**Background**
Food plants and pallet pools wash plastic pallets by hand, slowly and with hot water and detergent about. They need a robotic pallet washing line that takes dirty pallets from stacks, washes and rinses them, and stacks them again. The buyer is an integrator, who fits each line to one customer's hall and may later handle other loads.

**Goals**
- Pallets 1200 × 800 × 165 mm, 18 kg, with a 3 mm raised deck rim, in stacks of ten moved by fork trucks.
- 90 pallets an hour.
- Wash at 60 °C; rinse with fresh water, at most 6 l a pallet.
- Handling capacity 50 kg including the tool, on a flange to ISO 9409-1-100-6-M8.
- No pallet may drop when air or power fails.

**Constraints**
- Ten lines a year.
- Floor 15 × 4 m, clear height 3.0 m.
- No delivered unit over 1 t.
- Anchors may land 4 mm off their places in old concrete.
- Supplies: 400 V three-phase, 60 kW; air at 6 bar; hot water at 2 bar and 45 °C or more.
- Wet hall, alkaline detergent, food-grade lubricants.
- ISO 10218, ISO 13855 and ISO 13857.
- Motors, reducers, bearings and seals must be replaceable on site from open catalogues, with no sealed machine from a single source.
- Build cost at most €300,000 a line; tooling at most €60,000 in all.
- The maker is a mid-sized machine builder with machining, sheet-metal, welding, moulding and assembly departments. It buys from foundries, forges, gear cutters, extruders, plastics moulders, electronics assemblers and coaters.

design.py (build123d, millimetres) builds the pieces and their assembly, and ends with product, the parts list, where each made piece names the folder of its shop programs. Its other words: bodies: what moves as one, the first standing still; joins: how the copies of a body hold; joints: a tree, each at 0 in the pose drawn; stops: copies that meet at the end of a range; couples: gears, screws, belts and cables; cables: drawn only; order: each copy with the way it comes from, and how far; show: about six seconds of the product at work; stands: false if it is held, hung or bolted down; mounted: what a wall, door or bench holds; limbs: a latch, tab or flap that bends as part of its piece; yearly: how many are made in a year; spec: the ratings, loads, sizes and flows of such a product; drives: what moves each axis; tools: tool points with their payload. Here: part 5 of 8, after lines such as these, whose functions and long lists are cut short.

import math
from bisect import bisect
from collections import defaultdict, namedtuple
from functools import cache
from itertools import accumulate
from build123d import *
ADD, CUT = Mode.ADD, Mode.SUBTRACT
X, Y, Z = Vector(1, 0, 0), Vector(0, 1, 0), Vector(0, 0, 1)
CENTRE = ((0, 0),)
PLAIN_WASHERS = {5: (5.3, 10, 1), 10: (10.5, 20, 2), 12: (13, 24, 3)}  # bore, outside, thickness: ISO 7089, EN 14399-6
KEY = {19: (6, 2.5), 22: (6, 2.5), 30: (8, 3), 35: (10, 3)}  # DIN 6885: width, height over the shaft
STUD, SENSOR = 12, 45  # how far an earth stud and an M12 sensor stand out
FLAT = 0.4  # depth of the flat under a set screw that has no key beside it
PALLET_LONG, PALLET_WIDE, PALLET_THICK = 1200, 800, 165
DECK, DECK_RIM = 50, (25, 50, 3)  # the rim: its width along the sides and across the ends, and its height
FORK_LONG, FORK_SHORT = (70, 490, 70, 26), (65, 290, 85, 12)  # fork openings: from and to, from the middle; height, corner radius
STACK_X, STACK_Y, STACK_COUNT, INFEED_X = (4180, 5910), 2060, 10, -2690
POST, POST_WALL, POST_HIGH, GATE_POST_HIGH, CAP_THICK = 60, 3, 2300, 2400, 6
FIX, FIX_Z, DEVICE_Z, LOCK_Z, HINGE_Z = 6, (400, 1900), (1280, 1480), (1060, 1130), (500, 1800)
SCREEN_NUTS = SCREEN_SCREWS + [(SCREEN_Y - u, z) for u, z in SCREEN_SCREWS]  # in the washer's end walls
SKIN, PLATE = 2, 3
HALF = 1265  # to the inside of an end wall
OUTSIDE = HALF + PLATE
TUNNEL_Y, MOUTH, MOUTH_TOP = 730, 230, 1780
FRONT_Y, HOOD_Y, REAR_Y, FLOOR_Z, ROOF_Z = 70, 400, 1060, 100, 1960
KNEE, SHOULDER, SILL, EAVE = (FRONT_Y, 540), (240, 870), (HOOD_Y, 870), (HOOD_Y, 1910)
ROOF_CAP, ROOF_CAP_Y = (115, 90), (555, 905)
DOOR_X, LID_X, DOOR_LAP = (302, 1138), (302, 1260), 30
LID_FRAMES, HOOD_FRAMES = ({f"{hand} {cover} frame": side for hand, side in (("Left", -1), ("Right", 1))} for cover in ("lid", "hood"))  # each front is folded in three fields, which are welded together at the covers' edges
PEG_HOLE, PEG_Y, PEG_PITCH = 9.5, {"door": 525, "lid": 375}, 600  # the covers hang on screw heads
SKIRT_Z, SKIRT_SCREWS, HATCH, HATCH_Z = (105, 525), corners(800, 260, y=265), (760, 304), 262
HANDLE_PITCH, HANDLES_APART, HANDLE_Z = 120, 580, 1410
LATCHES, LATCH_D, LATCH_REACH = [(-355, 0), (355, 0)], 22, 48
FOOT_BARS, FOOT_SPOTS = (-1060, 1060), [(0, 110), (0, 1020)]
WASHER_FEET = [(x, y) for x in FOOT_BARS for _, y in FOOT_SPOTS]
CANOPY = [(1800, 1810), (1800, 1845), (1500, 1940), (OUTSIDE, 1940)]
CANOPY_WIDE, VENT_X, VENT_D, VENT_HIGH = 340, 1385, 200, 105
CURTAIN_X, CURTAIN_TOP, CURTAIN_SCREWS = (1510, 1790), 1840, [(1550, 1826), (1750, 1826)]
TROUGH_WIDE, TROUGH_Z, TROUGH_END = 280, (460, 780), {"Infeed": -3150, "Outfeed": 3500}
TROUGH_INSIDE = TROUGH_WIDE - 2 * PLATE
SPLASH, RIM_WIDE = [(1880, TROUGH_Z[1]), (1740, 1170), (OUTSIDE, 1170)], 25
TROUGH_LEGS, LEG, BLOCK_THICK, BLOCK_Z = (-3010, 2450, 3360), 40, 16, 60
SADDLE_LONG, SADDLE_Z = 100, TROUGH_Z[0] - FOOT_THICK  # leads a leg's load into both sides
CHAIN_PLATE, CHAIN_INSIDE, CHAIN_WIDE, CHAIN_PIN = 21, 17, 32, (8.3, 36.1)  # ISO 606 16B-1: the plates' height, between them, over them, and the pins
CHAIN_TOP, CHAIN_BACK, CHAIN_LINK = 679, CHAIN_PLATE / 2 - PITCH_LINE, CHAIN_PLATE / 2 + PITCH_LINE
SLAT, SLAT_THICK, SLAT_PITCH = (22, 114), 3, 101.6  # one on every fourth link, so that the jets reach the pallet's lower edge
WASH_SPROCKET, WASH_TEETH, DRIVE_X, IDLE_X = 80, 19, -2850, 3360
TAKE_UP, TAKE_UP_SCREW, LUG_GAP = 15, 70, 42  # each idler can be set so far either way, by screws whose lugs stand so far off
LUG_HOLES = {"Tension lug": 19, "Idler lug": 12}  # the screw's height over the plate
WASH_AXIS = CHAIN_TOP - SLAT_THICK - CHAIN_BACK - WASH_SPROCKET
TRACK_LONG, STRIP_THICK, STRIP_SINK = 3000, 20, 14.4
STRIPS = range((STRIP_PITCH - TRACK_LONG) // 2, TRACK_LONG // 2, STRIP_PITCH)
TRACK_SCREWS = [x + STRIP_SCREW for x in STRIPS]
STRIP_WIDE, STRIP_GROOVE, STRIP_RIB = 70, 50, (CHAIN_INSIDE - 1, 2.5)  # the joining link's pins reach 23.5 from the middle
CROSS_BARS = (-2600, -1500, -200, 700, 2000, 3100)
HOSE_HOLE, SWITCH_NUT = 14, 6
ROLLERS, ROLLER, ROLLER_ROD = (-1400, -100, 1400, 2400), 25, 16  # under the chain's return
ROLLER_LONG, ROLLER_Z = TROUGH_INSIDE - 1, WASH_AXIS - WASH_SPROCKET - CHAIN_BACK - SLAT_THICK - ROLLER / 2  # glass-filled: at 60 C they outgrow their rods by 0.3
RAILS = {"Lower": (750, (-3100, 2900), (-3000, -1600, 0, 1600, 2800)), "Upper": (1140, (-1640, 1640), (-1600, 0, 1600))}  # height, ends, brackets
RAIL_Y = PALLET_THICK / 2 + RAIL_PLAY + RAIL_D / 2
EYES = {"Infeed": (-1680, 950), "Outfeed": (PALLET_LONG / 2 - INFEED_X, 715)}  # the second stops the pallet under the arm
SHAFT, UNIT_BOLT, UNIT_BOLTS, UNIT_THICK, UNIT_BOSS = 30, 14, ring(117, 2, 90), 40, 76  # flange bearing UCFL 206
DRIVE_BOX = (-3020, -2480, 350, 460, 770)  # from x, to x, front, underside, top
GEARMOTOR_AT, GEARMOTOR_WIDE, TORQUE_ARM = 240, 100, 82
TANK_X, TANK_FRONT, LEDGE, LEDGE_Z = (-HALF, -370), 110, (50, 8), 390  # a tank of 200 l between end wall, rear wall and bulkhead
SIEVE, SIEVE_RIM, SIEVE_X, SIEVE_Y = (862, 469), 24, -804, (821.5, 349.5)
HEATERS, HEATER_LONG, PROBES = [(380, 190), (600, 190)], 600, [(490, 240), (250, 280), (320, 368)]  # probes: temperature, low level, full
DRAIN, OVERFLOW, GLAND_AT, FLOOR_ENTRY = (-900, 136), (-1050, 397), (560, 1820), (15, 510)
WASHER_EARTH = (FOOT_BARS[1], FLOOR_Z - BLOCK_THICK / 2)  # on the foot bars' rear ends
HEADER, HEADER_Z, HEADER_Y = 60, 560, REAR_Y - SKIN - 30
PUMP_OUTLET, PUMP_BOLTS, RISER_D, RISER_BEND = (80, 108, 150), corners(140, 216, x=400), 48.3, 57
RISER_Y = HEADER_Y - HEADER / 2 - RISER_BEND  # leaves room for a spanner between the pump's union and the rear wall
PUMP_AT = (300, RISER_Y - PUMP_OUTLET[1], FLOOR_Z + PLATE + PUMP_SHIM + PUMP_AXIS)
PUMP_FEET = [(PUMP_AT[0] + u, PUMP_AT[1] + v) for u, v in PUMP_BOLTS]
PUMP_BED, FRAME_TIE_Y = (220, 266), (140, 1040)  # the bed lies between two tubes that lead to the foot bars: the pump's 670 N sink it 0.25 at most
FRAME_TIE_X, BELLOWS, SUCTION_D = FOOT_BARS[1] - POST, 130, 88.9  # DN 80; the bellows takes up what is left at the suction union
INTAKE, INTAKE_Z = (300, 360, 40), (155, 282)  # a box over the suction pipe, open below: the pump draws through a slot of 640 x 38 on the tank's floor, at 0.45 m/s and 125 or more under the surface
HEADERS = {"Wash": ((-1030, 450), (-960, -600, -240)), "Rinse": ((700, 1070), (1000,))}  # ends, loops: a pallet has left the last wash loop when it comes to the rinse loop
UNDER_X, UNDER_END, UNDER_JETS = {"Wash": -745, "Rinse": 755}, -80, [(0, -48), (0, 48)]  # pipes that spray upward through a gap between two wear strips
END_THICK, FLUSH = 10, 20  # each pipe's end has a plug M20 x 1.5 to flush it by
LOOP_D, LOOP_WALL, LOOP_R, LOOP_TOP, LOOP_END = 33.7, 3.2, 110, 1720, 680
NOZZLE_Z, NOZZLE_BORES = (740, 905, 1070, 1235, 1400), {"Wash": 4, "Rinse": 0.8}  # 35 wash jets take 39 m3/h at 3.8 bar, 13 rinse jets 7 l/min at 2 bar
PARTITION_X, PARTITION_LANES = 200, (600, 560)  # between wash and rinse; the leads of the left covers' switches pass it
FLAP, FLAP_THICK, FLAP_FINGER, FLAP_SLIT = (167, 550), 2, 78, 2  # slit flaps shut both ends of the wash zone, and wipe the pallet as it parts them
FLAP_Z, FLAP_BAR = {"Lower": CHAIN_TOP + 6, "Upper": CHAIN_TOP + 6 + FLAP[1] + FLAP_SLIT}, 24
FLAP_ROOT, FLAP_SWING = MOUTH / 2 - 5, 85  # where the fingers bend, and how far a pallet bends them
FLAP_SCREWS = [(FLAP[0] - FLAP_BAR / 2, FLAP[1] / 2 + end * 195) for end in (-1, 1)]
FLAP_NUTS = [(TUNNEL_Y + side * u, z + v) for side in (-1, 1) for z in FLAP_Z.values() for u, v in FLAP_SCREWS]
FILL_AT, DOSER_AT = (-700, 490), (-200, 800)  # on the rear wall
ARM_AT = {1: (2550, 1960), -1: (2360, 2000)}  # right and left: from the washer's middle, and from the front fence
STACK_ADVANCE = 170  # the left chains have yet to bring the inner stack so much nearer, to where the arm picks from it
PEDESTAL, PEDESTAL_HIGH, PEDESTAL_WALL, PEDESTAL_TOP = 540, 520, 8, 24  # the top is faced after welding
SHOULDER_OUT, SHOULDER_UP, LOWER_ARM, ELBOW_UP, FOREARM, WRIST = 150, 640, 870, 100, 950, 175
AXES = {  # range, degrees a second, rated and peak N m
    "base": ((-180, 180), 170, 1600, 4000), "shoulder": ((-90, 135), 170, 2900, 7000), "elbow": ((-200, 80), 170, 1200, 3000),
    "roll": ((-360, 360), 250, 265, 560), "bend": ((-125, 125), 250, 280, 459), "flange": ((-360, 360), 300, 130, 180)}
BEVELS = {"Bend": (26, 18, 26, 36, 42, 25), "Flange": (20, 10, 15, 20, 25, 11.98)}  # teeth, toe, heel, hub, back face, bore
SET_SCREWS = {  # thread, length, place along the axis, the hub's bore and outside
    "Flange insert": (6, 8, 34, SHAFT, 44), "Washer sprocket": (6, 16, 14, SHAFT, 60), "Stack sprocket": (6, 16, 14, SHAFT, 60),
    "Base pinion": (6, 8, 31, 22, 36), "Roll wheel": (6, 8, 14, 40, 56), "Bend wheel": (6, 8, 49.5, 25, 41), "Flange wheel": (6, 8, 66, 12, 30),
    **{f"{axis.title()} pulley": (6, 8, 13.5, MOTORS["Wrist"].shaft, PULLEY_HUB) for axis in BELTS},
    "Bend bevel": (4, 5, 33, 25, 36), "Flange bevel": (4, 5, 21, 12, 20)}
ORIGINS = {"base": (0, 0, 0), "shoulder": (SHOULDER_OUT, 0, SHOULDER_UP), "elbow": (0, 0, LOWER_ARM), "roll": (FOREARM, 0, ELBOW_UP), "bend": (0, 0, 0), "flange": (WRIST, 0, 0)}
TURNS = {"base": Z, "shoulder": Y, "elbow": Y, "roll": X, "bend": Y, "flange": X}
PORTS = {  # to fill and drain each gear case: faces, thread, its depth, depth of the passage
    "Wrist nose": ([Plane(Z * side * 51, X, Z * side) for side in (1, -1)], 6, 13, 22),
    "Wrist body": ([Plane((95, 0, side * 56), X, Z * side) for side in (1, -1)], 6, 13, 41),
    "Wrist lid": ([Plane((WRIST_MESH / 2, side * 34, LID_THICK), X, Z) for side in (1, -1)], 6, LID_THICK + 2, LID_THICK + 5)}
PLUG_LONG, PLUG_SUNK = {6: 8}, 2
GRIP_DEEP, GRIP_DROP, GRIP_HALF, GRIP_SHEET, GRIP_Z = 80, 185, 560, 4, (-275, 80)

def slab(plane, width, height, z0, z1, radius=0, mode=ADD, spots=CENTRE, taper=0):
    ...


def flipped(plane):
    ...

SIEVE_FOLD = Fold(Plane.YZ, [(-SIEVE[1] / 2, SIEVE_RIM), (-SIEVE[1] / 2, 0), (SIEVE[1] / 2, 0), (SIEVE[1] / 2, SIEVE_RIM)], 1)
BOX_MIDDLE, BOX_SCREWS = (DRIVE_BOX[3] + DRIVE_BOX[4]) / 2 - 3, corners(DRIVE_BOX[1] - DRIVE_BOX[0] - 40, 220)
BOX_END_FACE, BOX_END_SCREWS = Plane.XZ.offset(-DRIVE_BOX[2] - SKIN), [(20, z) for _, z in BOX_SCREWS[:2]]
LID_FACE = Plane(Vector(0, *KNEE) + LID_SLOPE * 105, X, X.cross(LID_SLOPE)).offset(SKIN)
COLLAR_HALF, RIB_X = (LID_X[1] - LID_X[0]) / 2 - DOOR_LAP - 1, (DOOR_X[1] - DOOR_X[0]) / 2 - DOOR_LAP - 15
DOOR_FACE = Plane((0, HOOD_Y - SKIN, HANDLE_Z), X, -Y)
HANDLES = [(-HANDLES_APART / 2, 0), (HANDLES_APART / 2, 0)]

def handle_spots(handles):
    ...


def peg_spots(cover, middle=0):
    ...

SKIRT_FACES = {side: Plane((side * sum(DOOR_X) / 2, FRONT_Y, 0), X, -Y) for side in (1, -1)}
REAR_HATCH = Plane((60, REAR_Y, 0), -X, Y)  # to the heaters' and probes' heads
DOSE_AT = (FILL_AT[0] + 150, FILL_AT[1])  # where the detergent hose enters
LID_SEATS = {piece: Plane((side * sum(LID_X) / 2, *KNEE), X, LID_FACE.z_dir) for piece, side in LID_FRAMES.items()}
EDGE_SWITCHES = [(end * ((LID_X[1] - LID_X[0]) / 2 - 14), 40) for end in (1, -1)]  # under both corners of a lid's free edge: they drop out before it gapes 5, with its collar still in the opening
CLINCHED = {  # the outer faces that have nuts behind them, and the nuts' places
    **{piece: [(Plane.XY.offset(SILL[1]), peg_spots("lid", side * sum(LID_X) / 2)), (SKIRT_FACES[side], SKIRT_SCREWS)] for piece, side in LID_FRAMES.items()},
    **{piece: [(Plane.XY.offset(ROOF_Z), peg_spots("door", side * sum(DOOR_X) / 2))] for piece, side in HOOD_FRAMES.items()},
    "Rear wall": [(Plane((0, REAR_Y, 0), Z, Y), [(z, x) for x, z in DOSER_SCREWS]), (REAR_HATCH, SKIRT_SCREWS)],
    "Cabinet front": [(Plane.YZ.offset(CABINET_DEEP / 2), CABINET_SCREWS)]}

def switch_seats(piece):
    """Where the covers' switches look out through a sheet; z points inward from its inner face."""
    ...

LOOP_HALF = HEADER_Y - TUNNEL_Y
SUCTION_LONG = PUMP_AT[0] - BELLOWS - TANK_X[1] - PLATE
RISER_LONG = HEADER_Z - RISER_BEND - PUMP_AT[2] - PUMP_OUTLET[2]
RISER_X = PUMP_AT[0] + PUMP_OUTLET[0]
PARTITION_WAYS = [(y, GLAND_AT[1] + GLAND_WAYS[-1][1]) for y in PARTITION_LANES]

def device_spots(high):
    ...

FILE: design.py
def make_pallet():
    """Hygienic Euro pallet, deck up, its length along y. Its underside is closed"""
    side_rim, end_rim, rim_high = DECK_RIM
    with BuildPart() as pallet:
        slab(Plane.XY, PALLET_WIDE, PALLET_LONG, 0, PALLET_THICK)
        chamfer(pallet.edges(), 6)
        slab(Plane.XY, PALLET_WIDE - 2 * side_rim, PALLET_LONG - 2 * end_rim, PALLET_THICK - rim_high, PALLET_THICK, mode=CUT)
        for face, (near, far, high, radius) in ((Plane.YZ, FORK_LONG), (Plane.XZ, FORK_SHORT)):
            slab(face, far - near, high, -PALLET_LONG, PALLET_LONG, radius, CUT, [(side * (near + far) / 2, PALLET_THICK - DECK - high / 2) for side in (1, -1)])
    return pallet.part


# ================================================================ Where each copy goes, and in which order
places, bodies = defaultdict(list), defaultdict(list, floor=[])
joins, joints, couples, drives, stops, limbs, tools, cables, on_floor, screw_sizes = [], [], [], [], [], [], [], [], [], set()
entry_ways = defaultdict(list)  # for each cabinet, the diameter and place of the cables that pass its floor
HERE = Location()


class Bench:
    """Steps of assembly on one body; places and ways are given in its frame."""

    def __init__(self, frame=HERE, link="floor", steps=None):
        self.frame, self.link, self.steps = frame, link, [] if steps is None else steps

    def on(self, place=HERE, link=None):
        """The same steps, in another frame or on another body."""
        return Bench(self.frame * Location(place), link or self.link, self.steps)

    def aside(self, place=HERE, link=None):
        """A group that is built apart."""
        return Bench(self.frame * Location(place), link or self.link)

    def point(self, *xyz):
        return list((self.frame * Pos(*xyz)).position)

    def way(self, way):
        return list((self.frame * Pos(way)).position - self.frame.position)

    def copy(self, piece, place=HERE):
        places[piece].append(self.frame * Location(place))
        bodies[self.link].append(f"{piece}-{len(places[piece])}")
        return bodies[self.link][-1]

    def step(self, copies, way=Z, travel=400, **how):
        if "path" in how:
            how["path"] = [self.way(move) for move in how["path"]]
        straight = {"from": self.way(way), "travel": travel} if self.steps and not {"path", "in_place"} & set(how) else {}
        self.steps.append({"put": copies, **straight, **how})

    def put(self, piece, *where, way=Z, travel=400, weld=(), press=(), crimp=(), glue=(), **how):
        copies = [self.copy(piece, place) for place in where or [HERE]]
        self.step(copies, way, travel, **how)
        joins.extend([copy, other, kind] for kind, others in (("weld", weld), ("press", press), ("crimp", crimp), ("glue", glue)) for other in others for copy in copies)
        return copies if len(copies) > 1 else copies[0]

    def screws(self, face, spots, thread, long, kind="Screw", **how):
        screw_sizes.add((kind, thread, long))
        return self.on(face).put(f"{kind} M{thread}x{long}", *[Pos(*spot) for spot in spots], travel=long + 2, **how)

    def bolts(self, *where, **how):
        return self.screws(*where, kind="Bolt", **how)

    def bolts_round(self, face, spots, thread, long):
        """Bolts round a body: each is brought in from its own side."""
        for spot in spots:
            self.bolts(face, [spot], thread, long, path=[Z * (long + 2), Vector(spot) * 2])

    def washers(self, face, spots, thread):
        """Gives the face that the heads then bear on."""
        self.on(face).put(f"Plain washer M{thread}", *[Pos(*spot) for spot in spots], travel=300)
        return face.offset(PLAIN_WASHERS[thread][2])

    def rivet_nuts(self, face, spots, wall):
        self.on(face).put("Rivet nut", *[Pos(*spot) for spot in spots], travel=25, crimp=[wall])

    def set_screw(self, hub, travel=30):
        thread, long, z, shaft, _ = SET_SCREWS[hub]
        self.on(Plane((0, shaft / 2 - FLAT * (shaft not in KEY) + long, z), X, Y)).put(f"Set screw M{thread}x{long}", travel=travel)

    def plugs(self, piece):
        """Shuts a gear case's ports, with thread sealant; the fill port's plug lets the case breathe."""
        (*fill, drain), thread, *_ = PORTS[piece]
        for face in fill:
            self.on(face.offset(-PLUG_SUNK)).put(f"Breather M{thread}", travel=30)
        self.on(drain.offset(-PLUG_SUNK)).put(f"Set screw M{thread}x{PLUG_LONG[thread]}", travel=30)

    def shim(self, size, place=HERE):
        """Goes on a shaft ahead of the bevel whose apex is at that place."""
        self.on(place).put(f"{size} shim", Pos(0, 0, BEVELS[size][4]), way=-Z, travel=60)

    def hub(self, piece, place=HERE, **how):
        """Slides a wheel onto its shaft, and locks it there."""
        wheel = self.put(piece, place, **how)
        self.on(place).set_screw(piece)
        return wheel

    def clinched(self, piece, way=Z, travel=400, weld=()):
        """Gives a sheet its nuts, and sets it in place."""
        group = self.aside()
        sheet = group.put(piece, weld=weld)
        for face, spots in CLINCHED[piece]:
            group.on(flipped(face.offset(-SKIN))).put("Clinch nut", *[Pos(u, -v) for u, v in spots], travel=10, press=[sheet])
        for seat in switch_seats(piece):
            group.on(seat).put("Switch nut", travel=20, weld=[sheet])
        self.fit(group, sheet.lower(), way, travel)
        return sheet

    def fit(self, group, name, way=Z, travel=400, **how):
        self.steps.append({"group": name, "steps": group.steps})
        self.step(["@" + name], way, travel, **how)

    def joint(self, link, kind="hinge", axis=Z, **more):
        """A joint at this frame's origin, named like the body that it moves."""
        joints.append({"name": link, "type": kind, "on": self.link, "moves": link, "at": self.point(0, 0, 0), "axis": self.way(axis), **more})

    def route(self, *points):
        return [(self.link, self.point(*p)) for p in points]


def cable(d, route):
    """A cable that hangs free between its points."""
    points = [Vector(*p) for _, p in route]
    legs = [(b - a).normalized() for a, b in zip(points, points[1:])]
    ways = [(a + b).normalized() for a, b in zip([legs[0], *legs], [*legs, legs[-1]])]
    cables.append({"d": d, "finish": "dark grey rubber", "through": [[link, p, list(way)] for (link, p), way in zip(route, ways)]})


def laid_cable(d, route):
    """A fixed cable in straight runs with round corners."""
    points, through = [Vector(*p) for _, p in route], []
    for a, b in zip(points, points[1:]):
        way, corner = (b - a).normalized(), min(8 * d, 0.45 * (b - a).length)
        through += [["floor", list(p), list(way)] for p in (a + way * corner * (a != points[0]), b - way * corner * (b != points[-1]))]
    cables.append({"d": d, "finish": "grey rubber", "through": through})


def weld_blocks(bench, piece, block_z, above):
    """A tapped block under each of the given copies."""
    for spot, copy in above.items():
        bench.put(piece, Pos(*spot, block_z), way=-Z, travel=50, weld=[copy])


def stand_on_feet(bench, spots):
    on_floor.extend(bench.put("Levelling foot", *[Pos(*spot) for spot in spots], way=-Z, travel=110))


def fit_handles(bench, face, handles, thick):
    bench.on(face).put("Handle", *[Pos(*spot) for spot in handles], travel=60)
    bench.screws(flipped(face.offset(-thick)), [(u, -v) for u, v in handle_spots(handles)], 6, 12 if thick > 1 else 10)


def fit_flange_bearings(axle, link, reach, nuts=False):
    for side in (1, -1):
        seat, from_above = axle.on(Plane((0, 0, side * reach), X * side, Z * side)), [Z * (200 if nuts else 70), Y * 400]
        seat.step([seat.copy("Flange housing"), seat.on(link=link).copy("Flange insert")], path=from_above)
        seat.screws(Pos(0, 0, 12), UNIT_BOLTS, UNIT_BOLT, 30, path=from_above)
        if nuts:
            seat.put("Nut M14", *[Pos(*spot, -PLATE - 12.8) for spot in UNIT_BOLTS], path=[Z * -80, X * 50, Y * 400])
        seat.on(link=link).set_screw("Flange insert")


def fit_take_up(bench, face, lug):
    """A screw with its lock nut, which pushes an idler along its slots."""
    pusher = bench.on(face).aside(Plane((0, 0, LUG_HOLES[lug]), Y, -X))
    screw = pusher.put("Take-up screw", Pos(0, 0, TAKE_UP_SCREW - LUG_GAP))
    pusher.put("Nut M10", way=-Z, travel=60)
    bench.fit(pusher, screw.lower(), path=[X * -50, face.z_dir * 45, Z * 500])


def fit_gearmotor(axle, link, size, at, rated, speed, way=Z):
    seat = axle.on(Pos(0, 0, at))
    unit = [seat.copy(f"{size} gearmotor"), seat.on(link=link).copy(f"{size} gearmotor hub")]
    seat.step(unit, way, 300)
    drives.append({"joint": link, "by": unit, "rated": rated, "peak": 1.6 * rated, "speed": speed})


def bolt_torque_arm(axle, at):
    axle.screws(Pos(0, 0, at + 12 - GEARMOTOR_WIDE / 2), [(-TORQUE_ARM, 0)], 10, 80)


# ---------------------------------------------------------------- Washer
DRY_SIDE, BEHIND = Plane.YZ.offset(TANK_X[1] + PLATE), Plane((0, REAR_Y, 0), Z, Y)


def pipe_ends(kind):
    """The ends of a header, its loops and its under pipe, each with the move that takes its plug into the open."""
    span, loops = HEADERS[kind]
    return ([(Plane((x, HEADER_Y, HEADER_Z), Y, X * side), Y * -70) for x, side in zip(span, (-1, 1))] + [(Plane((x, TUNNEL_Y - LOOP_HALF, LOOP_END), X, -Z), Y * 70) for x in loops]
            + [(Plane((UNDER_X[kind], TUNNEL_Y + UNDER_END, HEADER_Z), X, -Y), Y * -100)])


def build_water_side(bench, floor, rear):
    """Tank, headers and spray loops; gives what the two end walls and the front are welded to"""
    bulkhead = bench.put("Tank bulkhead", Pos(TANK_X[1], 0), weld=[floor, rear])
    tank = bench.put("Tank", weld=[bulkhead, rear])
    skirt = bench.put("Intake skirt", Pos(TANK_X[1], REAR_Y - SKIN), weld=[bulkhead, rear])
    bench.put("Vortex plate", Pos(TANK_X[1], REAR_Y - SKIN, INTAKE_Z[1]), weld=[bulkhead, rear, skirt])
    ledges = [bench.put("Sieve ledge", Pos(x, 0, LEDGE_Z), weld=wall) for x, wall in ((TANK_X[0], []), (TANK_X[1] - LEDGE[0], [bulkhead]))]
    dry = bench.on(DRY_SIDE)
    suction = dry.put("Suction pipe", Pos(*PUMP_AT[1:]), weld=[bulkhead])
    dry.put("Suction bellows", Pos(*PUMP_AT[1:], SUCTION_LONG), weld=[suction])
    dry.put("Heater socket", *[Pos(*spot) for spot in HEATERS], weld=[bulkhead])
    dry.put("Probe socket", *[Pos(*spot) for spot in PROBES], weld=[bulkhead])
    off_the_wall = [Z * 70, Y * -20, Z * 400]
    tray = bench.put("Drip tray", path=off_the_wall, weld=[rear, bulkhead])
    for kind, (_, loops) in HEADERS.items():
        pipes = bench.aside()
        header = pipes.put(f"{kind} header", Pos(0, HEADER_Y, HEADER_Z), weld=[rear])
        branches = [pipes.put("Spray loop", Pos(x, TUNNEL_Y), weld=[header]) for x in loops]
        branches += [pipes.put("Under pipe", Pos(UNDER_X[kind], TUNNEL_Y, HEADER_Z), way=-Y, weld=[header])]
        for pipe, (end, _) in zip([header, header, *branches], pipe_ends(kind)):
            pipes.on(end).put("Header end" if pipe == header else "Loop end", travel=40, weld=[pipe])
        if kind == "Wash":
            rising = pipes.on(Pos(RISER_X, RISER_Y, HEADER_Z - RISER_BEND))
            rising.put("Riser", Pos(0, 0, -RISER_LONG), way=-Z, weld=[rising.put("Riser elbow", way=-Y, weld=[header]), tray])
        bench.fit(pipes, f"{kind.lower()} pipes", path=off_the_wall)
    back = bench.on(BEHIND)
    back.put("Water valve", Pos(*FILL_AT[::-1]), Pos(HEADER_Z, HEADERS["Rinse"][1][0]), weld=[rear])  # the hall's hot water comes to these two
    back.put("Drain valve", Pos(*DRAIN[::-1]), weld=[rear])
    back.put("Overflow pipe", Pos(*OVERFLOW[::-1], -SKIN), weld=[rear])  # the hall's waste pipe takes this and the drain
    return [tank, ledges[0]], [tray], [tank, tray]


def equip_water_side(bench, floor):
    """What is changed in service goes in as it comes out, through the hatches, the doors and the lids"""
    dry, out_in_front = bench.on(DRY_SIDE), Y * -1200
    bench.put("Entry grommet", Pos(*FLOOR_ENTRY, FLOOR_Z + PLATE - SKIN), path=[Z * 30, X * 700, out_in_front], press=[floor])
    for piece, spot in zip(("Temperature probe", "Level switch", "Level switch"), PROBES):
        dry.put(piece, Pos(*spot, 20), path=[Z * 1000, X * -1200])
    for spot in HEATERS:
        dry.put("Heater", Pos(*spot, 25), path=[Z * 1310, X * -1200])
    bench.put("Pump shim", *[Pos(*spot, FLOOR_Z + PLATE) for spot in PUMP_FEET], path=[Z * 30, out_in_front])
    bench.put("Pump", Pos(*PUMP_AT), path=[X * 70, Z * 9, out_in_front])  # the tails of its unions are welded to the two pipes, but are drawn with the pump
    bench.screws(bench.washers(Plane((*PUMP_AT[:2], FLOOR_Z - BLOCK_THICK), X, -Z), PUMP_BOLTS, 10), PUMP_BOLTS, 10, 35)
    for y in SIEVE_Y:
        basket = bench.aside(Pos(SIEVE_X, y, LEDGE_Z))
        sieve = basket.put("Sieve")
        for side in (1, -1):
            basket.put("Sieve end", Pos(side * (SIEVE[0] + SKIN) / 2, 0), way=X * side, weld=[sieve])
        fit_handles(basket, Plane.XY.offset(SIEVE_FOLD.thick), CENTRE, SIEVE_FOLD.thick)
        bench.fit(basket, sieve.lower(), path=[Vector(-24, SIEVE_Y[-1] - y), Z * 55, Vector(45, 0, 40), Z * 125, Y * -600])
        joins.extend([sieve, f"Sieve ledge-{k}", "rests"] for k in (1, 2))
    to_door = lambda x: X * (math.copysign(sum(DOOR_X) / 2, x) - x)
    for kind, (_, loops) in HEADERS.items():
        for x in loops:
            for side in (-1, 1):
                nozzles = [Plane((x, TUNNEL_Y + side * (LOOP_HALF - LOOP_D / 2), z), X, Y * -side) for z in NOZZLE_Z]
                bench.put(f"{kind} nozzle", *nozzles, path=[Y * -side * 60, to_door(x), Z * 270, out_in_front])
            bench.put(f"{kind} nozzle", Plane((x, TUNNEL_Y, LOOP_TOP - LOOP_D / 2), X, -Z), path=[Z * -60, to_door(x), out_in_front])
        upward = [Pos(UNDER_X[kind], TUNNEL_Y + y, HEADER_Z + LOOP_D / 2) for _, y in UNDER_JETS]
        bench.put(f"{kind} nozzle", *upward, path=[Z * 720, to_door(UNDER_X[kind]), out_in_front])
        for end, aside in pipe_ends(kind):
            bench.put("Flush plug", end.offset(END_THICK), path=[end.z_dir * 20, aside, Z * 720, to_door(end.origin.X), out_in_front])
    for frames, (y, z) in ((HOOD_FRAMES, (HOOD_Y + 60, 1500)), (LID_FRAMES, (250, 700))):
        for seat in (seat for piece in frames for seat in switch_seats(piece)):
            free = seat.offset(SWITCH_NUT + 30).origin
            bench.put("Cover switch", seat.offset(SWITCH_NUT), path=[seat.z_dir * 30, to_door(free.X) + Vector(0, y - free.Y, z - free.Z), out_in_front])
    tail = SKIN + SWITCH_NUT + SENSOR
    for seat, (u, v) in ((seat, spot) for seat in LID_SEATS.values() for spot in EDGE_SWITCHES):  # a lid's three switches are in series
        x, y, z = seat.origin.X, PEG_Y["lid"], SILL[1] - tail
        laid_cable(4, bench.route((x, y, z), (x, y, z - 30), (x + u, y, z - 30)) + bench.on(seat).route((u, v, -tail - 40), (u, v, -tail)))
    gland = bench.on(BEHIND).on(Pos(*GLAND_AT[::-1]))
    gland.put("Cable gland", travel=40)
    gland.put("Socket nut", flipped(Plane.XY.offset(-SKIN)), way=-Z, travel=40)

def build_trough(bench, walls):
    """The welded trough with its track, guide rails and legs; gives its sides in the tunnel."""
    sides, legs = {}, {}
    beside = [Pos(0, TUNNEL_Y + side * (TROUGH_WIDE - PLATE) / 2) for side in (-1, 1)]
    sides["Tunnel"] = bench.put("Tunnel side", *beside, way=-Y, travel=1000, weld=walls)
    for (end, tip), wall in zip(TROUGH_END.items(), walls):
        out = X * math.copysign(1, tip)
        sides[end] = bench.put(f"{end} side", *beside, way=out, weld=[wall])
        for plate, place in zip(sides[end], beside):
            outboard = Pos(0, math.copysign((RIM_WIDE - PLATE) / 2, place.position.Y - TUNNEL_Y))
            bench.put("Splash rim", outboard * place * Rot(0, 0, 90 - 90 * out.X), way=out, weld=[plate])
        floor = bench.put(f"{end} floor", Pos(0, TUNNEL_Y, TROUGH_Z[0]), way=-Z, travel=100, weld=sides[end])
        bench.put("Trough end", Pos(tip + out.X * PLATE / 2, TUNNEL_Y, TROUGH_Z[0]), way=out, weld=sides[end])
        for x in (x for x in TROUGH_LEGS if x * tip > 0):
            saddle = bench.put("Trough saddle", Pos(x, TUNNEL_Y, SADDLE_Z), way=-Z, travel=60, weld=[floor, *sides[end]])
            legs[x, TUNNEL_Y] = bench.put("Trough leg", Pos(x, TUNNEL_Y, (SADDLE_Z + BLOCK_Z + BLOCK_THICK) / 2) * Rot(0, 90, 0), way=-Z, travel=60, weld=[saddle])
    sides_at = lambda x: sides["Tunnel" if abs(x) < HALF else "Infeed" if x < 0 else "Outfeed"]
    bars = {x: bench.put("Cross bar", Pos(x, TUNNEL_Y, TRACK_Z - LEG) * Rot(0, 0, 90), travel=700, weld=sides_at(x)) for x in CROSS_BARS}
    for middle, out in zip(TRACKS, (-X, X)):
        track = bench.put("Chain track", Pos(middle, TUNNEL_Y, TRACK_Z), way=out, travel=3600, weld=[bar for x, bar in bars.items() if abs(x - middle) < TRACK_LONG / 2])
        bench.rivet_nuts(Pos(middle, TUNNEL_Y, TRACK_Z + LEG / 2), [(x, 0) for x in TRACK_SCREWS], track)
    for level, (z, (start, end), brackets) in RAILS.items():
        for k, side in enumerate((-1, 1)):
            held = [bench.put("Rail bracket", Plane((x, TUNNEL_Y + side * TROUGH_INSIDE / 2, z), X, Y * -side), way=Y * -side, travel=50, weld=[sides_at(x)[k]]) for x in brackets]
            bench.put(f"{level} guide rail", Plane((start, TUNNEL_Y + side * RAIL_Y, z), Y * side, X), path=[Y * -side * 40, X * 6800], weld=held)
    for x, turn in zip(DRIVE_BOX[:2], (0, 180)):
        end = bench.on(Pos(x, 0, BOX_MIDDLE) * Rot(0, turn, 0))
        end.rivet_nuts(BOX_END_FACE, BOX_END_SCREWS, end.put("Drive box end", way=-Y, weld=sides["Infeed"][:1]))
    for face, side in zip(TAKE_UP_FACES, sides["Outfeed"]):
        bench.on(face).put("Tension lug", weld=[side])
    weld_blocks(bench, "Leg block", BLOCK_Z, legs)
    return sides["Tunnel"]


TRACK_Z = CHAIN_TOP - SLAT_THICK - CHAIN_PLATE - STRIP_THICK - LEG / 2
TAKE_UP_FACES = [Plane((IDLE_X - UNIT_BOSS / 2 - LUG_GAP, TUNNEL_Y + side * TROUGH_WIDE / 2, WASH_AXIS), X, Y * side) for side in (-1, 1)]
TRACKS = [(DRIVE_X + IDLE_X + side * TRACK_LONG) / 2 for side in (-1, 1)]


def build_washer_chain(bench):
    top = TRACK_Z + LEG / 2 + STRIP_THICK
    for middle, out in zip(TRACKS, (-X, X)):
        bench.put("Track strip", *[Pos(middle + x, TUNNEL_Y, top) for x in STRIPS], way=out, travel=3600)
        bench.put("Countersunk screw", *[Pos(middle + x, TUNNEL_Y, top + STRIP_RIB[1] - 0.2) for x in TRACK_SCREWS], travel=40)
    for x in ROLLERS:
        roller = bench.aside(Plane((x, TUNNEL_Y, ROLLER_Z), X, Y))
        rod = roller.put("Roller rod", Pos(0, 0, -TROUGH_INSIDE / 2))
        roller.put("Return roller", Pos(0, 0, -ROLLER_LONG / 2))
        through_lid, along_trough = [Z * -29, Y * -330, X * -600, Z * 190, Y * -600], [X * ((IDLE_X if x > 0 else TROUGH_END["Infeed"] + ROLLER) - x), Z * 500]
        bench.fit(roller, rod.lower(), path=through_lid if abs(x) < HALF else along_trough)
        for side in (1, -1):
            bench.screws(Plane((x, TUNNEL_Y + side * TROUGH_WIDE / 2, ROLLER_Z), X, Y * side), CENTRE, 8, 16)
    wheels = []
    for kind, x, link in (("Drive", DRIVE_X, "washer chain"), ("Idle", IDLE_X, "washer idler")):
        axle = bench.on(Plane((x, TUNNEL_Y, WASH_AXIS), X, -Y))
        axle.joint(link)
        wheels.append(axle.on(link=link).put("Washer sprocket", way=X * math.copysign(1, x) + Y * 0.45, travel=450))
        keyed = axle.aside(link=link)
        shaft = keyed.put(f"{kind} shaft")
        keyed.put("Key", way=X, travel=20, press=[shaft])
        axle.fit(keyed, f"{link} shaft", travel=600)
        axle.on(link=link).set_screw("Washer sprocket")
        fit_flange_bearings(axle, link, TROUGH_WIDE / 2, nuts=True)
        if kind == "Drive":
            axle.on(link=link).put("Key", Pos(0, 0, GEARMOTOR_AT), way=X, travel=20, press=[shaft])
            fit_gearmotor(axle, link, "Washer", GEARMOTOR_AT, 200, 30)
            bolt_torque_arm(axle, GEARMOTOR_AT)
            axle.put("Nut M10", Pos(-TORQUE_ARM, 0, TROUGH_INSIDE / 2 - 8.4), way=-Z, travel=20)
    for face in TAKE_UP_FACES:
        fit_take_up(bench, face, "Tension lug")
    chain = bench.put("Washer chain", Plane(((DRIVE_X + IDLE_X) / 2, TUNNEL_Y, WASH_AXIS), X, -Y), in_place="threaded")
    couples.append({"follows": "washer idler", "drive": "washer chain", "between": wheels[::-1], "belt": chain})


def fit_latches(door, name):
    for number, (x, _) in enumerate(LATCHES, 1):
        seat, link = door.on(Plane((x, HOOD_Y, HANDLE_Z), X * x, Y)), f"{name} latch {number}"
        unit = [seat.on(link=link).copy("Latch cam"), seat.copy("Latch body")]
        seat.step(unit, travel=60)
        seat.put("Latch bezel", flipped(Plane.XY.offset(-SKIN)), way=-Z, travel=20)
        seat.joint(link, range=[0, 90], holds_by=unit)
        stops.extend({"joint": link, "at": at, "between": unit} for at in (0, 90))


FLAP_WALLS = {"Infeed wall": (-HALF, PLATE, -1070), "Partition": (PARTITION_X + SKIN / 2, SKIN, 560)}  # the face that looks downstream, the thickness, and where the flaps pass a door


def flap_face(x, way):
    """A face across the tunnel, and the places of the flaps' screws on it."""
    return Plane((x, 0, 0), Y, X * way), [(y, way * z) for y, z in FLAP_NUTS]


def fit_flap_wall(bench, piece, way_in, weld):
    """Gives a wall the nuts for its flaps, and welds it in."""
    (x, thick, _), group = FLAP_WALLS[piece], bench.aside()
    sheet = group.put(piece, Pos(x - thick / 2, 0), weld=weld)
    back, spots = flap_face(x - thick, -1)
    group.on(back).put("Clinch nut", *[Pos(*spot) for spot in spots], travel=10, press=[sheet])
    bench.fit(group, sheet.lower(), way_in, 1500)
    return sheet


def fit_flaps(bench):
    for x, _, door in FLAP_WALLS.values():
        for side, (level, z) in ((side, tier) for side in (1, -1) for tier in FLAP_Z.items()):
            way_out = [X * (door - x), Y * side * 110, Z * (FLAP_Z["Upper"] + 10 - z), Y * -1200]
            flap, _ = (bench.put(piece, Pos(x + out, TUNNEL_Y, z) * Rot(0, 0, 90 * side), path=way_out) for piece, out in ((f"{level} flap", FLAP_THICK / 2), ("Flap bar", FLAP_THICK + PLATE / 2)))
            bench.put("Screw M5x12", *[Plane((x + FLAP_THICK + PLATE, TUNNEL_Y + side * u, z + v), Y, X) for u, v in FLAP_SCREWS], path=way_out)
            limbs.append({"name": f"flap {len(limbs) + 1}", "of": flap, "box": [[0, -FLAP_THICK, -1], [FLAP_ROOT, FLAP_THICK, FLAP[1] + 1]],
                          "at": bench.point(x + FLAP_THICK / 2, TUNNEL_Y + side * FLAP_ROOT, z), "axis": [0, 0, side], "range": [0, FLAP_SWING]})


def build_base_frame(bench, floor):
    """Foot bars, and the frame that leads the pump's weight to them; gives its two ties"""
    under, ties = bench.on(Pos(0, 0, FLOOR_Z - POST / 2)), []
    for x in FOOT_BARS:
        bar = bench.put("Foot bar", Pos(x, 0, FLOOR_Z - BLOCK_THICK), way=-Z, travel=50, weld=[floor])
        bench.on(BEHIND).put("Earth stud", Pos(WASHER_EARTH[1], x), travel=20, weld=[bar])
        ties.append(under.put("Frame tie", Pos(math.copysign(FRAME_TIE_X, x), sum(FRAME_TIE_Y) / 2) * Rot(0, 0, 90), way=-Z, travel=80, weld=[floor, bar]))
    bearers = under.put("Pump bearer", *[Pos(0, PUMP_AT[1] + side * (PUMP_BED[1] + POST) / 2) for side in (-1, 1)], way=-Z, travel=80, weld=[floor, *ties])
    bench.put("Pump bed", Pos(0, 0, FLOOR_Z - BLOCK_THICK), way=-Z, travel=80, weld=[floor, *bearers])
    return ties


def build_washer(line):
    bench = line.aside()
    floor = bench.put("Washer floor")
    ties = build_base_frame(bench, floor)
    rear = bench.clinched("Rear wall", weld=[floor])  # TIG seams throughout
    *at_ends, in_front = build_water_side(bench, floor, rear)
    walls = [fit_flap_wall(bench, "Infeed wall", -X, [floor, rear, *at_ends[0]]), bench.put("End wall", Pos(HALF + PLATE / 2, 0), way=X, travel=1500, weld=[floor, rear, *at_ends[1]])]
    tunnel = build_trough(bench, walls)
    partition = fit_flap_wall(bench, "Partition", Z, [rear, *tunnel])
    lid_frames = [bench.clinched(piece, way=-Y, weld=[wall, floor, behind]) for piece, wall, behind in zip(LID_FRAMES, walls, in_front)]
    lower = bench.put("Lower front", way=-Y, weld=[*lid_frames, floor, in_front[-1]])
    hood_frames = [bench.clinched(piece, way=-Y, weld=[wall, below]) for piece, wall, below in zip(HOOD_FRAMES, walls, lid_frames)]
    hood = bench.put("Hood front", way=-Y, weld=[*hood_frames, lower, partition])
    roofs = [bench.put(piece, weld=[wall, frame, rear]) for piece, wall, frame in zip(("Roof", "End roof"), walls, hood_frames)]
    bench.put("Middle roof", weld=[*roofs, hood, hood_frames[-1], rear])
    for side, wall, roof in zip((-1, 1), walls, roofs):
        bench.put("Roof cap", *[Pos(side * (HALF - ROOF_CAP[0] / 2), y, ROOF_Z) for y in ROOF_CAP_Y], weld=[roof])
        bench.put("Screen strip", Pos(side * (HALF + PLATE / 2), 0), way=X * side, weld=[wall])
        for cover, span, z in (("door", DOOR_X, ROOF_Z), ("lid", LID_X, SILL[1])):
            bench.screws(Pos(0, 0, z), peg_spots(cover, side * sum(span) / 2), 5, 10)
        end = bench.on(Pos(0, TUNNEL_Y) * Rot(0, 0, 90 - 90 * side))
        canopy = end.put("Canopy", way=X, weld=[wall])
        for face in (-1, 1):
            cheek = end.put("Canopy side", Pos(0, face * (CANOPY_WIDE + PLATE) / 2), way=Y * face, weld=[canopy, wall])
            end.rivet_nuts(Plane((0, face * (CANOPY_WIDE / 2 + PLATE), 0), X, Y * face), [(x, -face * z) for x, z in CURTAIN_SCREWS], cheek)
        end.put("Vent collar", Pos(VENT_X, 0, CANOPY[-1][1]), weld=[canopy])
        bench.rivet_nuts(Plane((side * OUTSIDE, 0, 0), Y, X * side), [(y, side * z) for y, z in SCREEN_NUTS], wall)
    for tie, x in zip(ties, (-FRAME_TIE_X, FRAME_TIE_X)):
        for y, out in zip(FRAME_TIE_Y, (-Y, Y)):
            bench.on(Plane((x, y, FLOOR_Z - POST / 2), X, out)).put("Post cap", travel=40, press=[tie])
    stand_on_feet(bench, WASHER_FEET + [(x, TUNNEL_Y) for x in TROUGH_LEGS])
    equip_water_side(bench, floor)
    bench.on(Plane.YZ.offset(PARTITION_X + SKIN / 2)).put("Hose grommet", *[Pos(*spot) for spot in PARTITION_WAYS], path=[Z * 400, X * -1200], press=[partition])
    build_washer_chain(bench)
    fit_flaps(bench)
    bench.put("Drive cover", way=-Y)
    bench.screws(Plane((sum(DRIVE_BOX[:2]) / 2, DRIVE_BOX[2], BOX_MIDDLE), X, -Y), BOX_SCREWS, FIX, 16)
    doser = bench.on(Plane((DOSER_AT[0], REAR_Y, DOSER_AT[1]), -X, Y))
    doser.put("Dosing pump")
    doser.screws(Pos(0, 0, PLATE), device_spots(160), 5, 10)
    cable(8, doser.route((-25, -80, 55), (-25, -250, 70), (-25, -740, 150)))  # from the detergent's can
    inlet = bench.on(BEHIND).on(Pos(*DOSE_AT[::-1]))
    inlet.put("Hose grommet", travel=20, press=[rear])
    cable(8, doser.route((25, -80, 55), (40, -170, 60)) + inlet.route(*[(0, 0, out) for out in (50, 5, -30)]))
    bench.put("Photo eye", *[Plane((x, TUNNEL_Y + TROUGH_WIDE / 2, z), X, Y) for x, z in EYES.values()], way=Y, travel=60)
    for skirt in map(bench.on, (*SKIRT_FACES.values(), REAR_HATCH)):
        skirt.put("Skirt cover")
        skirt.screws(Pos(0, 0, SKIN), SKIRT_SCREWS, 5, 10)
    for side, name in ((-1, "left"), (1, "right")):
        end = bench.on(Pos(0, TUNNEL_Y) * Rot(0, 0, 90 - 90 * side))
        for face in (-1, 1):
            y = CANOPY_WIDE / 2 + PLATE
            end.put("Curtain" if end.way(Y * face)[1] > 0 else "Front curtain", Pos(0, face * (y + 1)), way=Y * face)
            end.put("Curtain bar", Pos(0, face * (y + 2 + PLATE / 2)), way=Y * face)
            end.screws(Plane((0, face * (y + 2 + PLATE), 0), X, Y * face), [(x, -face * z) for x, z in CURTAIN_SCREWS], FIX, 20)
        for piece, span, face in (("Service lid", LID_X, LID_FACE), ("Hood door", DOOR_X, DOOR_FACE)):
            link = f"{name} {piece.lower()}"
            cover = bench.aside(Pos(side * sum(span) / 2, 0), link)
            sheet = cover.put(piece)
            if piece == "Hood door":
                sill = cover.put("Door sill", way=Y, travel=200, weld=[sheet])
                cover.put("Door rib", Pos(-RIB_X, HOOD_Y), Pos(RIB_X, HOOD_Y), way=Y, travel=200, weld=[sheet, sill])
                fit_latches(cover, name)
            else:
                cover.put("Lid collar", way=-face.z_dir, weld=[sheet])
            fit_handles(cover, face, HANDLES, SKIN)
            bench.fit(cover, link, path=[Z * 15, Y * -500])
            bench.on(Pos(side * sum(span) / 2, 0) * Pos(face.origin)).joint(link, "slide", range=[0, 3], lifts_off=True)  # so far its pegs guide it; lifted 15 it is free, and is taken away to the front
    line.fit(bench, "washer")


# ---------------------------------------------------------------- Arm
def link_frames(angles):
    """The frame of each link, from the arm's foot."""
    steps = [Pos(*ORIGINS[axis]) * Rot(*(TURNS[axis] * angle)) for axis, angle in zip(AXES, angles)]
    return list(accumulate(steps, lambda a, b: a * b))


def upright(base, shoulder, elbow):
    """All six angles, with the pallet on edge and square to the line."""
    turn, tilt = math.radians(base), math.radians(shoulder + elbow)
    roll = math.degrees(math.atan2(math.sin(turn), math.sin(tilt) * math.cos(turn)))
    bend = -math.degrees(math.acos(math.cos(tilt) * math.cos(turn)))
    flange = Plane(link_frames((base, shoulder, elbow, roll, bend, 0))[-1])
    return base, shoulder, elbow, roll, bend, -math.degrees(math.atan2(flange.y_dir.Z, flange.z_dir.Z))


def over_stack(side, deck, short=0):
    """All six angles, with a pallet flat over the stacking place or so much short of it, its deck at that height."""
    arm_x, arm_y = ARM_AT[side]
    x, y = STACK_X[0] - STACK_ADVANCE * (side < 0) - short - GRIP_DROP - arm_x, arm_y - STACK_Y
    out, up = math.hypot(x, y) - SHOULDER_OUT, deck + GRIP_DEEP + WRIST - PEDESTAL_HIGH - SHOULDER_UP
    span, fore = math.hypot(out, up), math.hypot(FOREARM, ELBOW_UP)
    corner = lambda a, b, opposite: math.degrees(math.acos((a * a + b * b - opposite * opposite) / (2 * a * b)))
    base = side * math.degrees(math.atan2(x, y))
    shoulder = math.degrees(math.atan2(out, up)) - corner(LOWER_ARM, span, fore)
    elbow = 90 + math.degrees(math.atan2(ELBOW_UP, FOREARM)) - corner(LOWER_ARM, fore, span)
    return base, shoulder, elbow, 0, 90 - shoulder - elbow, base + side * 90


def into_mesh(size, first, second):
    """The turn that brings a bevel in the second bench's frame into mesh with one in the first's."""
    a, b, pitch = Plane(first.frame), Plane(second.frame), 360 / BEVELS[size][0]
    toward = lambda one, other: math.degrees(math.atan2(other.z_dir.dot(one.y_dir), other.z_dir.dot(one.x_dir)))
    return (toward(a, b) + toward(b, a) + pitch / 2) % pitch


CASE_SCREWS = {"base": 50, "shoulder": 50, "elbow": 35, "roll": 25, "bend": 25, "flange": 25}  # lengths
OUTPUT_SCREWS = {"base": 55, "shoulder": 55, "elbow": 45, "roll": 20, "bend": 20, "flange": 16}
MOTOR_SCREWS = {"base": 25, "shoulder": 40, "elbow": 25}
